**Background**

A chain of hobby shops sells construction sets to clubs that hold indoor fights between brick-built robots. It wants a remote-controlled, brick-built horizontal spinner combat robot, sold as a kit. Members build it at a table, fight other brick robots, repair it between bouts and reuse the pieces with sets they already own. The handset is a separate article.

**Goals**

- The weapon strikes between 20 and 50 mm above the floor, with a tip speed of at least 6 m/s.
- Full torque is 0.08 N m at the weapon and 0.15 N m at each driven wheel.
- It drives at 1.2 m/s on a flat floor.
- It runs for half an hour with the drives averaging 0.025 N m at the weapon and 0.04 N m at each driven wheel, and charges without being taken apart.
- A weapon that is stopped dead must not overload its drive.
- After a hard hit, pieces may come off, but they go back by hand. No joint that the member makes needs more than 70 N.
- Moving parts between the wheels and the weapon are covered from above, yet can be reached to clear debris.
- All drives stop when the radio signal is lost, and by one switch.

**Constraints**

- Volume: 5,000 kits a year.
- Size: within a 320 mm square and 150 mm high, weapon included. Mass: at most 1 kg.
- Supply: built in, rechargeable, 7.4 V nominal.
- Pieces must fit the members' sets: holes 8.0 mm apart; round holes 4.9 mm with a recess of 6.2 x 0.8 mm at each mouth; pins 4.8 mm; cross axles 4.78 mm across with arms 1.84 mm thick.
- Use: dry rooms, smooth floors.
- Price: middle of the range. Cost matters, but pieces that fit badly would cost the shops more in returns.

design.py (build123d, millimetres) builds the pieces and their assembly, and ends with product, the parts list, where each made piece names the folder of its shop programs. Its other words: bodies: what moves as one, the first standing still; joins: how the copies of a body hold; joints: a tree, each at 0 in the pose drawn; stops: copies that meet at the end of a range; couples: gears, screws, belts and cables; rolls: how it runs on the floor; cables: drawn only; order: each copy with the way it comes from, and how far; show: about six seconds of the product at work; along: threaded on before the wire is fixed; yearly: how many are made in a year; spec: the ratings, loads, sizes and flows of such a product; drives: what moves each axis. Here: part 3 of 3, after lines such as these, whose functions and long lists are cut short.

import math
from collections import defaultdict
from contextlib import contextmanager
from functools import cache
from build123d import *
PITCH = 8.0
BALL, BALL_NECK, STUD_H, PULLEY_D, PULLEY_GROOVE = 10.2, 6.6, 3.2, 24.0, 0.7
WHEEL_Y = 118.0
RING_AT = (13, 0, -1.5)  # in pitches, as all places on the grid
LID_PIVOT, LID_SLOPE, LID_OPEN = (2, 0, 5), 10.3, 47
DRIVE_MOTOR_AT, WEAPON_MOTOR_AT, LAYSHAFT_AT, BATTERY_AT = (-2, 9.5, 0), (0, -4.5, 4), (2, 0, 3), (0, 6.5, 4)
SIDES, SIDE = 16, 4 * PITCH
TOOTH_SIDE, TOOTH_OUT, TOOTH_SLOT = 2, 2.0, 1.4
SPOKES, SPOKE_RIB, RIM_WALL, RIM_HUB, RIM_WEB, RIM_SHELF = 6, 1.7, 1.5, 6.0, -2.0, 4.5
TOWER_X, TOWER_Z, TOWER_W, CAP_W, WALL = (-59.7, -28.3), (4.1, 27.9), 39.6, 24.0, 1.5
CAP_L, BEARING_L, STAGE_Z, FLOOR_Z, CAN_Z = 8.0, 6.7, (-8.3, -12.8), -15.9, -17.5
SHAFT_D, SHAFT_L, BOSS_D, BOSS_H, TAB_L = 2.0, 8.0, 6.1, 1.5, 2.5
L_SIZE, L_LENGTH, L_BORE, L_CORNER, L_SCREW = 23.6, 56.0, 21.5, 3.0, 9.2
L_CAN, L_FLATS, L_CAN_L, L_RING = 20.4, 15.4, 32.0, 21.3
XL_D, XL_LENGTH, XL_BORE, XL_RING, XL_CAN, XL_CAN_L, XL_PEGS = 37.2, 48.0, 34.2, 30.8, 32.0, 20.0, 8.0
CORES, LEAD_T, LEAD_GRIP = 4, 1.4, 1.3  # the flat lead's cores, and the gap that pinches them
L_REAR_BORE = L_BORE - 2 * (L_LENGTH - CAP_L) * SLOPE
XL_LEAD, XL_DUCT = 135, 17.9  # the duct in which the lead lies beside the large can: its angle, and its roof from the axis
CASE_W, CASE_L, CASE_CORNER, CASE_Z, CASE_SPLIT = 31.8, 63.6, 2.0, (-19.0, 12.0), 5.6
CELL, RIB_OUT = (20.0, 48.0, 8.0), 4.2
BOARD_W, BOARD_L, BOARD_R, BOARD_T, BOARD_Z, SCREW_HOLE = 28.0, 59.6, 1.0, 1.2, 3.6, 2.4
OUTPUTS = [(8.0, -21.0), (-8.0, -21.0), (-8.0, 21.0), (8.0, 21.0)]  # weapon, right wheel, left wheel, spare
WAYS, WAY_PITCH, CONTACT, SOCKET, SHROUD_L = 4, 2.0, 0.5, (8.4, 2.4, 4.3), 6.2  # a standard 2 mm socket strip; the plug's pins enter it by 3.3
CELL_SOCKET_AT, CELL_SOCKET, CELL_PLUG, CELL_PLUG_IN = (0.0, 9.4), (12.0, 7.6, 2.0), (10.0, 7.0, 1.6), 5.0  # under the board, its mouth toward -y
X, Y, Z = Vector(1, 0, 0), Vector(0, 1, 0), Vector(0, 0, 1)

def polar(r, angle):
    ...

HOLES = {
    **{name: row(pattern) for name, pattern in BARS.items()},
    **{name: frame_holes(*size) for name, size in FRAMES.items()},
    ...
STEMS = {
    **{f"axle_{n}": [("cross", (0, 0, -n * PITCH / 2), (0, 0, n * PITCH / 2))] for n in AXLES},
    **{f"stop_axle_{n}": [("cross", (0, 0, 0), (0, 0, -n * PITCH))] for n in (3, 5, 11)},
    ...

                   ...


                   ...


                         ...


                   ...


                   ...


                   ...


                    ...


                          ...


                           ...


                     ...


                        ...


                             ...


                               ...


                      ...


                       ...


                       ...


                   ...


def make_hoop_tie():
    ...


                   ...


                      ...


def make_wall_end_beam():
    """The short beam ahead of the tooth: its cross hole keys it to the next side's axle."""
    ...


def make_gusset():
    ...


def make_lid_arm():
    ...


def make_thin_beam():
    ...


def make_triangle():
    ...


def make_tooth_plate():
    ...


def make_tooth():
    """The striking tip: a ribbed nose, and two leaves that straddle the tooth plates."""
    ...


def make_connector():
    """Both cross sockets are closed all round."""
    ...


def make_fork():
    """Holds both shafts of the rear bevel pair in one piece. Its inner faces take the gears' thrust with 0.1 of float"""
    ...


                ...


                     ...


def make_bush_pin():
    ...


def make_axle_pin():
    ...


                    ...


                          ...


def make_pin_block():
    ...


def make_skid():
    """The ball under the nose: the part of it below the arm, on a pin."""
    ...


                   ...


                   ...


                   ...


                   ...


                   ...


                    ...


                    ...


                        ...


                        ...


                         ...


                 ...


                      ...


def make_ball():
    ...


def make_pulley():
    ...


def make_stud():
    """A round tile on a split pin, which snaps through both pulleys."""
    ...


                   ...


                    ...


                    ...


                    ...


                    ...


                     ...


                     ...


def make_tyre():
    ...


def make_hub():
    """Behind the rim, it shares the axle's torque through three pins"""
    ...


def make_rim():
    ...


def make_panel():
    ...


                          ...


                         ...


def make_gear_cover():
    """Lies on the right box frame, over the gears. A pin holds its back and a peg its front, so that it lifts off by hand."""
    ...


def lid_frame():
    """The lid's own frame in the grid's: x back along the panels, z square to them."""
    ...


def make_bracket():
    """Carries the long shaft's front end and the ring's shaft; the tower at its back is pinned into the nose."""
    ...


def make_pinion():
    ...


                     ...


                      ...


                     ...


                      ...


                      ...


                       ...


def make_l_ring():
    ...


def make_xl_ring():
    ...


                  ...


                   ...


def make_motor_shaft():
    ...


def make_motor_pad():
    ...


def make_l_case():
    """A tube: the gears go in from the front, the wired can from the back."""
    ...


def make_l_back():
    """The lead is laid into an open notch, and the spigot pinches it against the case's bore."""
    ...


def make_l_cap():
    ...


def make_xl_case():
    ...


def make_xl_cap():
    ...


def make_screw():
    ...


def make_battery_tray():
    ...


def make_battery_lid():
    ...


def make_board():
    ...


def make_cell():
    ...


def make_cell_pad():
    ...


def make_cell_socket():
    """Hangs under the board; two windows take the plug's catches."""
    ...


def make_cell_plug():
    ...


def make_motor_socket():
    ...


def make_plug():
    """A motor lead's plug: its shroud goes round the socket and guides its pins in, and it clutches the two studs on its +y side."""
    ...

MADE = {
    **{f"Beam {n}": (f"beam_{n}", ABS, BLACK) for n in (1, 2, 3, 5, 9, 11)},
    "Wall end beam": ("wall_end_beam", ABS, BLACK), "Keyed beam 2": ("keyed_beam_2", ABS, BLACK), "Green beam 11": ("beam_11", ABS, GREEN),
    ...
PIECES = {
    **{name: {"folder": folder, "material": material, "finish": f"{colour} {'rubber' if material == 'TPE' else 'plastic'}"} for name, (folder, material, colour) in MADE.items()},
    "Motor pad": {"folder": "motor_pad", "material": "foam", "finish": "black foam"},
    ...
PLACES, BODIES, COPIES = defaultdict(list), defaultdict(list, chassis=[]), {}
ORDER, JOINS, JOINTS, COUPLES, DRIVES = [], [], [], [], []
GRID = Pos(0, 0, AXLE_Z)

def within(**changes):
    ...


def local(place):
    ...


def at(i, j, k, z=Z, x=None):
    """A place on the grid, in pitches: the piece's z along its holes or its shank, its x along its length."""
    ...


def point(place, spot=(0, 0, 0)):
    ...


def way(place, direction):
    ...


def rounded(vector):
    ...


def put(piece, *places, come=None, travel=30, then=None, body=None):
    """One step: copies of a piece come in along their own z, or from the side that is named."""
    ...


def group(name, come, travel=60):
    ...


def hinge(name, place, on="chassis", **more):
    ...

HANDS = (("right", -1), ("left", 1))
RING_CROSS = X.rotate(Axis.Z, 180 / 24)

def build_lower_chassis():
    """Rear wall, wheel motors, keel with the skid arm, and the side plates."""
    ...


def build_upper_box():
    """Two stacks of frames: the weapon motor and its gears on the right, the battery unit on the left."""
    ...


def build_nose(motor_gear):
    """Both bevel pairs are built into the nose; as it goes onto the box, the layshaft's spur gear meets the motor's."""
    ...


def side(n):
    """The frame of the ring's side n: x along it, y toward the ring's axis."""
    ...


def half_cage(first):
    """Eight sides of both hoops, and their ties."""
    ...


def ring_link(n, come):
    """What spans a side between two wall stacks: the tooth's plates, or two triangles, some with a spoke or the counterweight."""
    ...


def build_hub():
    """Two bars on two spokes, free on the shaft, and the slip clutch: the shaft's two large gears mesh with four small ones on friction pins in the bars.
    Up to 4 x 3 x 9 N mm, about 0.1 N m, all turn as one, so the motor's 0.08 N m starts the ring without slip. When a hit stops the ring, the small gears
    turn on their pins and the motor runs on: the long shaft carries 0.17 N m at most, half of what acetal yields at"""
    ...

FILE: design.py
def build_rotor():
    """Half bush, hub and the bracket's lower boss stand face to face between keel and nose, so that a landing loads no friction fit. Off the floor, the shaft hangs by its stop."""
    with within(body="ring"), local(at(*RING_AT)):
        put("Half bush", at(0, 0, -2.75, Z, RING_CROSS), come=Y)
        with group("rotor", X, 200):
            build_hub()
            for hand, s in HANDS:
                with group(f"{hand} half of the cage", Y * s, 110):
                    half_cage(1 if s > 0 else 1 + SIDES // 2)
            for n in range(0, SIDES, 2):
                if n % (SIDES // 2):
                    ring_link(n, -Y)
            for n in range(1, SIDES, 2):
                with local(side(n)), group(f"wall stack {n // 2 + 1}", -Y):
                    beam, start = ("Wall end beam", -1) if n == TOOTH_SIDE - 1 else ("Beam 5", -2)
                    put(beam, at(start, 0, -1))
                    put("Beam 3", at(-1, 0, 0))
                    put("Long pin", *[at(i, 0, 0.5) for i in (-1, 0, 1)])
                    put(beam, at(start, 0, 1))
            put("Axle 5", *[side(n) * at(i, 0, 0) for n in range(0, SIDES, 2) for i in (-2, 2)], travel=45)
            with local(side(TOOTH_SIDE)):
                put("Tooth", at(-2, -2, 0, Z, -Y), come=-Y)
                put("Axle 2", at(-2, -1, 0), at(-2, -2, 0))
        put("Stop axle 11", at(0, 0, 7, Z, RING_CROSS), travel=95)
        hinge("ring", Pos())


def build_lid():
    with within(body="lid"), local(lid_frame().location):
        with group("lid arm", Z):
            put("Lid arm", at(0, 0, 0, -Y))
            put("Red long cross block", at(10, -1, -1, Z, -X), come=-Y)
            put("Long pin", at(9, 0.5, -1, Y))
            put("Red long cross block", at(10, 1, -1, Z, -X), come=Y)
            put("Axle 3", at(8, 0, -1, Y))
            put("Axle 5", at(3, 0, -1, Y))
            for j in (-1, 1, -2, 2):
                put("Red cross block", at(2, j, -1), come=Y * math.copysign(1, j))
        with within(frame=GRID):
            put("Axle 3", at(*LID_PIVOT, -Y, lid_frame().x_dir), travel=24.1, then=Z * 40)
        with within(frame=GRID, body="chassis"):  # the lid's axle has gone in through the frame that this closes
            put("Pin", at(-3, -3, 6.5))
            put("Gear cover", at(0, -3, 7))
        put("Pin", *[at(2, j, -0.5) for j in (-2, -1, 1, 2)], at(10, -1, -0.5), at(10, 1, -0.5))
        with group("lid", Z):
            put("Lid panel", at(6, 0, 0))
            for s, fairing_piece in ((1, "Right side panel"), (-1, "Left side panel")):
                put("Pin", at(3, 1.5 * s, 0, Y * s, Z), at(9, 1.5 * s, 0, Y * s, Z))
                put("Lid panel", at(6, 3 * s, 0), come=Y * s)
                put("Pin", at(3, 4.5 * s, 0, Y * s), at(9, 4.5 * s, 0, Y * s))
                put(fairing_piece, Pos(), come=Y * s)
            put("Pin", *[at(11.5, j, 0, X) for j in (-5, 0, 5)])
            put("Green beam 11", at(12, -5, 0, X))
            for j in range(-4, 5):
                put("Lime eye pin" if j == 0 else "Black eye pin" if j % 2 else "Red eye pin", at(0, j, 0, Y), come=-X)
            put("Axle 11", at(0, 0, 0, Y), travel=90)
            for s in (-1, 1):
                put("Ball", Pos(0, s * (4.5 * PITCH + BALL / 2 - 0.05), 0) * at(0, 0, 0, Y * s))
    hinge("lid", at(*LID_PIVOT, -Y), range=[0, LID_OPEN], holds_by="hand")


def build_wheels():
    for hand, s in HANDS:
        out = Y * s
        with within(body=f"{hand} wheel"):
            put("Bush", at(0, 12 * s, 0, out), travel=50)
            put("Half bush", at(0, 12.75 * s, 0, out), travel=40)
            with group(f"{hand} wheel", out), local(Pos(0, s * WHEEL_Y, 0) * at(0, 0, 0, out, -X)):
                rim = put("Rim", Pos())
                JOINS.append([put("Tyre", Pos(), travel=45), rim, "press"])
                put("Pin", *[Pos(*polar(PITCH, a), RIM_WEB - PITCH / 2) for a in range(0, 360, 120)], come=-Z)
                put("Hub", Pos(0, 0, RIM_WEB - PITCH), come=-Z)


def plug_in():
    with local(at(*BATTERY_AT)):
        for plug in put("Plug", *[Pos(x, y, CASE_Z[1]) * Rot(0, 0, 180 * (y > 0)) for x, y in OUTPUTS[:3]], travel=12):
            JOINS.append([plug, "Battery lid-1", "press"])


def grips():
    """Every axle is pressed into the cross holes on its line, and every pin snaps into the round ones; a bush pin's ridges grip the beam under its head.
    What a long pin or a stud passes through is shut in between its collar and the piece that its lip catches, and is listed as snapped too"""
    holes = [(copy, body, kind, point(place, centre), way(place, {"x": X, "y": Y, "z": Z}.get(axis, axis)))
             for copy, (piece, place, body) in COPIES.items() if piece in MADE for kind, centre, axis in HOLES.get(MADE[piece][0], [])]
    holes = [(copy, body, kind, tuple(centre), tuple(axis)) for copy, body, kind, centre, axis in holes]
    found = {}
    for copy, (piece, place, body) in COPIES.items():
        for kind, a, b in STEMS.get(MADE[piece][0], []) if piece in MADE else []:
            a, b, along = tuple(point(place, a)), tuple(point(place, b)), tuple(way(place, Vector(b) - Vector(a)).normalized())
            for other, its_body, its_kind, centre, axis in holes:
                if (its_body, its_kind) == (body, kind) and math.dist(a, centre) + math.dist(centre, b) < math.dist(a, b) + 0.01 and abs(sum(u * v for u, v in zip(axis, along))) > 0.99:
                    passed = MADE[piece][0] == "bush_pin" and math.dist(centre, b) > PITCH
                    found[copy, other] = "snap" if kind == "round" and not passed else "press"
    return [[*pair, how] for pair, how in found.items()]


def headings(spots):
    legs = [(b - a).normalized() for a, b in zip(spots, spots[1:])]
    return [(a + b).normalized() for a, b in zip(legs[:1] + legs, legs + legs[-1:])]


def lead(spots, finish="black rubber"):
    return {"d": LEAD_T, "finish": finish, "through": [["chassis", rounded(spot), rounded(along)] for spot, along in zip(spots, headings(spots))]}


# In a motor's frame: the way that its lead is wide, each core from its terminal, and both through the clamp
L_TAB, XL_TAB, L_WAY, XL_WAY = CAN_Z - L_CAN_L - TAB_L, CAN_Z - XL_CAN_L - TAB_L, (L_REAR_BORE - LEAD_GRIP) / 2, XL_DUCT - LEAD_GRIP / 2
TAILS = {
    "L motor case": (Y, [(-L_CAN / 3, -0.5, L_TAB + 1), (0.7 - L_WAY, -0.7, L_TAB - 0.2)], [(L_CAN / 3, 1, L_TAB + 1), *[(*polar(7.5, a), L_TAB + 1.5) for a in (45, 90, 130)], (0.7 - L_WAY, 1.9, L_TAB + 0.1)],
                     [(-L_WAY, 0, z - L_LENGTH) for z in (WALL, -WALL)]),
    "XL motor case": (Vector(polar(1, XL_LEAD + 90)), [(XL_CAN / 3, 0, XL_TAB), (9.5, 3.5, XL_TAB - 2), (3, 7, XL_TAB - 3), (-4.5, 8, XL_TAB - 3), (*polar(14.5, XL_LEAD - 4), XL_TAB - 2)],
                      [(-XL_CAN / 3, 0, XL_TAB), (-10.3, 3.5, XL_TAB - 2.2), (*polar(14.5, XL_LEAD + 6), XL_TAB - 2)],
                      [(*polar(r, XL_LEAD), z) for r, z in ((XL_WAY - 0.4, XL_TAB + 2), (XL_WAY - 0.3, XL_TAB + 8), (XL_WAY, -CAP_L - 4), (XL_WAY, 0))]),
}


def ribbon(case, *points):
    """From a motor's terminals, then side by side through points on the grid to its plug; a point may name the way that the lead is wide there.
    The ways are sized for all four cores; only the middle two, which feed the motor, are drawn"""
    piece, place, body = COPIES[case]
    wide, *tails, slot = TAILS[piece]
    spots, across, sides = [point(place, spot) for spot in slot] + [point(GRID, Vector(p[:3]) * PITCH) for p in points], way(place, wide), []
    for p, along in zip([*slot, *points], headings(spots)):
        across = p[3] * math.copysign(1, p[3].dot(across)) if p[3:] else across
        across = (across - along * across.dot(along)).normalized()
        sides.append(across * LEAD_T / 2)
    return [lead([point(place, spot) for spot in tail] + [spot + side * s for spot, side in zip(spots, sides)]) for s, tail in zip((-1, 1), tails)]


def cell_leads():
    """Plus, mid tap, thermistor and minus run over the upper cell to the plug, long enough to tilt the board up; the thermistor lies between the cells"""
    end, low, top = -CELL[1] / 2, CASE_Z[0] + WALL, CASE_Z[0] + WALL + 2 * CELL[2]
    mouth = CELL_SOCKET_AT[1] - CELL_SOCKET[1] / 2 + CELL_PLUG_IN - CELL_PLUG[1]
    runs = []
    for finish, way_n, x, z in (("red", 1.5, 8.6, top - 5), ("white", 0.5, 5.6, top - CELL[2]), ("yellow", -0.5, -5.6, top - CELL[2]), ("black", -1.5, -8.6, low + 4)):
        lane, height = way_n * WAY_PITCH, BOARD_Z - 0.05 - CELL_PLUG[2] / 2
        points = [(x, end, z), (x, end - 3, z + 2.5), (x, end - 3.4, top - 1), (x * 0.85, end - 0.5, top + 1.3), (lane * 1.2, end + 4, top + 1.3), (lane, -16, top + 1.3), (lane, -6, top + 1.5), (lane, mouth - 2, height), (lane, mouth, height)]
        runs.append(lead([point(GRID * at(*BATTERY_AT), spot) for spot in points], f"{finish} rubber"))
    return runs


build_lower_chassis()
build_nose(build_upper_box())
plug_in()
build_rotor()
build_lid()
build_wheels()

product = {
    "name": "Brick-built ring spinner combat robot",
    "yearly": 5000,
    "pieces": PIECES,
    "bodies": dict(BODIES),
    "joins": JOINS + grips(),
    "joints": JOINTS,
    "couples": COUPLES,
    "drives": DRIVES,
    "stops": [{"joint": "lid", "at": 0, "between": ["Lid arm-1", "Weapon bracket-1"]}, {"joint": "lid", "at": LID_OPEN, "between": ["Green beam 11-1", "Gear cover-1"]}],
    "rolls": {"along": [1, 0, 0], "wheels": [["right wheel", "Tyre-1"], ["left wheel", "Tyre-2"]]},
    # VM, 7.4 V, 3.7 A with all three motors stalled: two cells in series, whose tabs join at the mid tap, by the red and black leads to the plug J1, the 4 A polyfuse F1 and the transistor Q1.
    # +3V3, 20 mA: regulator U2 from VM, for the radio controller U1 and the green lamp. VBUS, 5 V, 0.5 A: socket J2, for the charger U3 and the red lamp.
    # U3 reads and balances each cell through the white mid tap, and watches both by the yellow thermistor lead. U1 reads VM and both cells, and stops the drives at 3.3 V a cell.
    # Weapon motor, 1.5 A: bridge Q2 to Q6, socket J3, first ribbon. Right wheel motor, 1.1 A: Q7 to Q11, J4, second ribbon. Left wheel motor, 1.1 A: Q12 to Q16, J5, third ribbon.
    # Q17 to Q21 and J6 are spare. U1 pulses each bridge between drive and coast, reverses it only through coast, and ends a pulse when the bridge's shunt shows 1.5 A.
    # After a wheel's reversal U1 widens its pulses from nothing to full over 1 s, so that the robot does not throw itself over backward.
    # The latching button SW1 works Q1, and so cuts all drives; the controller also stops them when the signal is lost. No encoders.
    # Brake: Q22 and Q23 join the weapon motor's two leads to minus. A resistor from J1, ahead of Q1, holds their gates up; U1 pulls them down through Q24 only while it drives the weapon.
    "cables": [
        *ribbon("XL motor case-1", (-1.5, -3.3, 2.47), (-1.1, -1.4, 2.45), (0.2, 0.9, 3), (0.85, 1.85, 4.2), (1, 2.05, 5.1, X), (1, 2.6, 5.85), (1, 3.28, 5.9)),
        # The wheel leads are laid over the rear wall before the upper box goes on, and so rise behind it: their plugs need pass no gap
        *ribbon("L motor case-1", (-1, -1.65, 0), (-1.8, -0.7, 0), (-3.1, -0.5, 0.5, Y + Z), (-4, -0.5, 2, Y), (-4, -0.5, 5.4), (-3.85, -0.1, 6.4),
                (-2.7, 1.7, 6.65, Y - X), (-2.2, 2, 6.55), (-1.55, 2.35, 6, Y - X), (-1.15, 2.8, 5.9, X), (-1, 3.28, 5.9, X)),
        *ribbon("L motor case-2", (-1, 1.65, 0), (-1.8, 0.7, 0), (-3.1, 0.5, 0.5, Y + Z), (-4, 0.5, 2, Y), (-4, 0.5, 5.4), (-4, 1.05, 6.4),
                (-3.7, 2.2, 6.75, X), (-2.85, 3.6, 6.7, X), (-2.35, 5.2, 6.55, X - Z), (-2.25, 7, 5.95, Z), (-2.25, 9.5, 5.95, Z),
                (-2.08, 10.12, 5.95, Z), (-1.63, 10.32, 5.95, Z), (-1.18, 10.15, 5.92, X + Z), (-1, 9.72, 5.9, X)),
        *cell_leads(),
    ],
    "order": ORDER,
    "show": [{"move": {"ring": -540}, "seconds": 1.5}, {"move": {"ring": -1800, "roll": 220}, "seconds": 2, "steady": True}, {"move": {"ring": -2520, "roll": 0}, "seconds": 1.5},
             {"move": {"lid": 45}, "seconds": 0.7}, {"move": {"lid": 0}, "seconds": 0.7}],
    "spec": {"grams": 900, "volts": 7.4, "run_hours": 0.5,
             "loads": [{"joint": "ring", "newton_metres": 0.08}, *[{"joint": f"{hand} wheel", "newton_metres": 0.15} for hand, s in HANDS]]},
}

if __name__ == "__main__":
    beam_1, beam_2, beam_3, beam_5 = make_beam_1(), make_beam_2(), make_beam_3(), make_beam_5()
    beam_9, wall_end_beam, keyed_beam_2, beam_11 = make_beam_9(), make_wall_end_beam(), make_keyed_beam_2(), make_beam_11()
    alternating_9, alternating_15, skid_arm, frame_5x7 = make_alternating_9(), make_alternating_15(), make_skid_arm(), make_frame_5x7()
    frame_7x11, frame_7x15, h_beam_piece, hoop_tie = make_frame_7x11(), make_frame_7x15(), make_h_beam(), make_hoop_tie()
    l_beam_piece, keel_beam, gusset, thin_beam = make_l_beam(), make_keel_beam(), make_gusset(), make_thin_beam()
    triangle, tooth_plate, tooth, cross_block = make_triangle(), make_tooth_plate(), make_tooth(), make_cross_block()
    long_cross_block, centre_cross_block, connector, pin_block = make_long_cross_block(), make_centre_cross_block(), make_connector(), make_pin_block()
    pin, long_pin, axle_pin, bush_pin = make_pin(), make_long_pin(), make_axle_pin(), make_bush_pin()
    eye_pin_piece, keyed_eye_pin, axle_3, axle_5 = make_eye_pin(), make_keyed_eye_pin(), make_axle_3(), make_axle_5()
    axle_7, axle_10, axle_11, axle_2 = make_axle_7(), make_axle_10(), make_axle_11(), make_axle_2()
    axle_6, stop_axle_3, stop_axle_5, bush_piece = make_axle_6(), make_stop_axle_3(), make_stop_axle_5(), make_bush()
    half_bush, gear_8, gear_12, gear_16 = make_half_bush(), make_gear_8(), make_gear_12(), make_gear_16()
    gear_20, gear_24, bevel_12, bevel_20 = make_gear_20(), make_gear_24(), make_bevel_12(), make_bevel_20()
    tyre, rim, hub, pulley = make_tyre(), make_rim(), make_hub(), make_pulley()
    stud, ball, skid, panel = make_stud(), make_ball(), make_skid(), make_panel()
    right_fairing, left_fairing, lid_arm, bracket = make_right_fairing(), make_left_fairing(), make_lid_arm(), make_bracket()
    pinion, l_case, l_cap, l_ring = make_pinion(), make_l_case(), make_l_cap(), make_l_ring()
    l_planet, l_carrier, l_output, xl_case = make_l_planet(), make_l_carrier(), make_l_output(), make_xl_case()
    xl_cap, xl_ring, xl_planet, xl_carrier = make_xl_cap(), make_xl_ring(), make_xl_planet(), make_xl_carrier()
    xl_output, battery_tray, battery_lid, board = make_xl_output(), make_battery_tray(), make_battery_lid(), make_board()

    l_can, xl_can, motor_shaft, cell = make_l_can(), make_xl_can(), make_motor_shaft(), make_cell()
    plug, screw, fork, l_back = make_plug(), make_screw(), make_fork(), make_l_back()
    stop_axle_11, motor_pad, cell_pad = make_stop_axle_11(), make_motor_pad(), make_cell_pad()
    motor_socket, cell_socket, cell_plug = make_motor_socket(), make_cell_socket(), make_cell_plug()
    gear_cover = make_gear_cover()
    assembly = Compound(children=[
        *[place * beam_1 for place in PLACES["Beam 1"]],  # Beam 1
        *[place * beam_2 for place in PLACES["Beam 2"]],  # Beam 2
        *[place * beam_3 for place in PLACES["Beam 3"]],  # Beam 3
        *[place * beam_5 for place in PLACES["Beam 5"]],  # Beam 5
        *[place * beam_9 for place in PLACES["Beam 9"]],  # Beam 9
        *[place * beam_11 for place in PLACES["Beam 11"]],  # Beam 11
        *[place * wall_end_beam for place in PLACES["Wall end beam"]],  # Wall end beam
        *[place * keyed_beam_2 for place in PLACES["Keyed beam 2"]],  # Keyed beam 2
        *[place * beam_11 for place in PLACES["Green beam 11"]],  # Green beam 11
        *[place * alternating_9 for place in PLACES["Alternating beam 9"]],  # Alternating beam 9
        *[place * alternating_15 for place in PLACES["Alternating beam 15"]],  # Alternating beam 15
        *[place * skid_arm for place in PLACES["Skid arm"]],  # Skid arm
        *[place * frame_5x7 for place in PLACES["Frame 5x7"]],  # Frame 5x7
        *[place * frame_7x11 for place in PLACES["Frame 7x11"]],  # Frame 7x11
        *[place * frame_7x15 for place in PLACES["Frame 7x15"]],  # Frame 7x15
        *[place * h_beam_piece for place in PLACES["H beam"]],  # H beam
        *[place * hoop_tie for place in PLACES["Hoop tie"]],  # Hoop tie
        *[place * l_beam_piece for place in PLACES["L beam"]],  # L beam
        *[place * keel_beam for place in PLACES["Keel beam"]],  # Keel beam
        *[place * gusset for place in PLACES["Gusset beam"]],  # Gusset beam
        *[place * thin_beam for place in PLACES["Thin beam"]],  # Thin beam
        *[place * triangle for place in PLACES["Triangle"]],  # Triangle
        *[place * tooth_plate for place in PLACES["Tooth plate"]],  # Tooth plate
        *[place * tooth for place in PLACES["Tooth"]],  # Tooth
        *[place * cross_block for place in PLACES["Cross block"]],  # Cross block
        *[place * cross_block for place in PLACES["Grey cross block"]],  # Grey cross block
        *[place * cross_block for place in PLACES["Red cross block"]],  # Red cross block
        *[place * long_cross_block for place in PLACES["Long cross block"]],  # Long cross block
        *[place * long_cross_block for place in PLACES["Red long cross block"]],  # Red long cross block
        *[place * centre_cross_block for place in PLACES["Centre cross block"]],  # Centre cross block
        *[place * connector for place in PLACES["Black connector"]],  # Black connector
        *[place * connector for place in PLACES["Red connector"]],  # Red connector
        *[place * pin_block for place in PLACES["Pin block"]],  # Pin block
        *[place * pin for place in PLACES["Pin"]],  # Pin
        *[place * long_pin for place in PLACES["Long pin"]],  # Long pin
        *[place * long_pin for place in PLACES["Black long pin"]],  # Black long pin
        *[place * axle_pin for place in PLACES["Axle pin"]],  # Axle pin
        *[place * axle_pin for place in PLACES["Black axle pin"]],  # Black axle pin
        *[place * bush_pin for place in PLACES["Bush pin"]],  # Bush pin
        *[place * eye_pin_piece for place in PLACES["Black eye pin"]],  # Black eye pin
        *[place * eye_pin_piece for place in PLACES["Red eye pin"]],  # Red eye pin
        *[place * keyed_eye_pin for place in PLACES["Lime eye pin"]],  # Lime eye pin
        *[place * axle_3 for place in PLACES["Axle 3"]],  # Axle 3
        *[place * axle_5 for place in PLACES["Axle 5"]],  # Axle 5
        *[place * axle_7 for place in PLACES["Axle 7"]],  # Axle 7
        *[place * axle_10 for place in PLACES["Axle 10"]],  # Axle 10
        *[place * axle_11 for place in PLACES["Axle 11"]],  # Axle 11
        *[place * axle_2 for place in PLACES["Axle 2"]],  # Axle 2
        *[place * axle_10 for place in PLACES["Wheel axle"]],  # Wheel axle
        *[place * axle_6 for place in PLACES["Axle 6"]],  # Axle 6
        *[place * axle_3 for place in PLACES["Black axle 3"]],  # Black axle 3
        *[place * axle_5 for place in PLACES["Black axle 5"]],  # Black axle 5
        *[place * stop_axle_3 for place in PLACES["Stop axle 3"]],  # Stop axle 3
        *[place * stop_axle_5 for place in PLACES["Stop axle 5"]],  # Stop axle 5
        *[place * stop_axle_11 for place in PLACES["Stop axle 11"]],  # Stop axle 11
        *[place * bush_piece for place in PLACES["Bush"]],  # Bush
        *[place * bush_piece for place in PLACES["Black bush"]],  # Black bush
        *[place * bush_piece for place in PLACES["Red bush"]],  # Red bush
        *[place * bush_piece for place in PLACES["Green bush"]],  # Green bush
        *[place * half_bush for place in PLACES["Half bush"]],  # Half bush
        *[place * gear_8 for place in PLACES["Gear 8"]],  # Gear 8
        *[place * gear_12 for place in PLACES["Gear 12"]],  # Gear 12
        *[place * gear_16 for place in PLACES["Gear 16"]],  # Gear 16
        *[place * gear_20 for place in PLACES["Gear 20"]],  # Gear 20
        *[place * gear_24 for place in PLACES["Gear 24"]],  # Gear 24
        *[place * bevel_12 for place in PLACES["Bevel gear 12"]],  # Bevel gear 12
        *[place * bevel_20 for place in PLACES["Bevel gear 20"]],  # Bevel gear 20
        *[place * tyre for place in PLACES["Tyre"]],  # Tyre
        *[place * rim for place in PLACES["Rim"]],  # Rim
        *[place * hub for place in PLACES["Hub"]],  # Hub
        *[place * pulley for place in PLACES["Lime pulley"]],  # Lime pulley
        *[place * stud for place in PLACES["Red stud"]],  # Red stud
        *[place * stud for place in PLACES["Black stud"]],  # Black stud
        *[place * ball for place in PLACES["Ball"]],  # Ball
        *[place * skid for place in PLACES["Skid ball"]],  # Skid ball
        *[place * panel for place in PLACES["Lid panel"]],  # Lid panel
        *[place * right_fairing for place in PLACES["Right side panel"]],  # Right side panel
        *[place * left_fairing for place in PLACES["Left side panel"]],  # Left side panel
        *[place * lid_arm for place in PLACES["Lid arm"]],  # Lid arm
        *[place * gear_cover for place in PLACES["Gear cover"]],  # Gear cover
        *[place * bracket for place in PLACES["Weapon bracket"]],  # Weapon bracket
        *[place * fork for place in PLACES["Bevel fork"]],  # Bevel fork
        *[place * pinion for place in PLACES["Pinion"]],  # Pinion
        *[place * l_case for place in PLACES["L motor case"]],  # L motor case
        *[place * l_cap for place in PLACES["L motor cap"]],  # L motor cap
        *[place * l_back for place in PLACES["L motor back"]],  # L motor back
        *[place * l_ring for place in PLACES["L motor ring gear"]],  # L motor ring gear
        *[place * l_planet for place in PLACES["L motor planet"]],  # L motor planet
        *[place * l_carrier for place in PLACES["L motor carrier"]],  # L motor carrier
        *[place * l_output for place in PLACES["L motor output"]],  # L motor output
        *[place * xl_case for place in PLACES["XL motor case"]],  # XL motor case
        *[place * xl_cap for place in PLACES["XL motor cap"]],  # XL motor cap
        *[place * xl_ring for place in PLACES["XL motor ring gear"]],  # XL motor ring gear
        *[place * xl_planet for place in PLACES["XL motor planet"]],  # XL motor planet
        *[place * xl_carrier for place in PLACES["XL motor carrier"]],  # XL motor carrier
        *[place * xl_output for place in PLACES["XL motor output"]],  # XL motor output
        *[place * motor_pad for place in PLACES["Motor pad"]],  # Motor pad
        *[place * battery_tray for place in PLACES["Battery tray"]],  # Battery tray
        *[place * battery_lid for place in PLACES["Battery lid"]],  # Battery lid
        *[place * board for place in PLACES["Receiver board"]],  # Receiver board
        *[place * l_can for place in PLACES["L motor can"]],  # L motor can
        *[place * xl_can for place in PLACES["XL motor can"]],  # XL motor can
        *[place * motor_shaft for place in PLACES["L motor shaft"]],  # L motor shaft
        *[place * motor_shaft for place in PLACES["XL motor shaft"]],  # XL motor shaft
        *[place * cell for place in PLACES["Cell"]],  # Cell
        *[place * cell_pad for place in PLACES["Cell pad"]],  # Cell pad
        *[place * cell_socket for place in PLACES["Cell socket"]],  # Cell socket
        *[place * cell_plug for place in PLACES["Cell plug"]],  # Cell plug
        *[place * motor_socket for place in PLACES["Motor socket"]],  # Motor socket
        *[place * plug for place in PLACES["Plug"]],  # Plug
        *[place * screw for place in PLACES["Screw"]],  # Screw
    ])
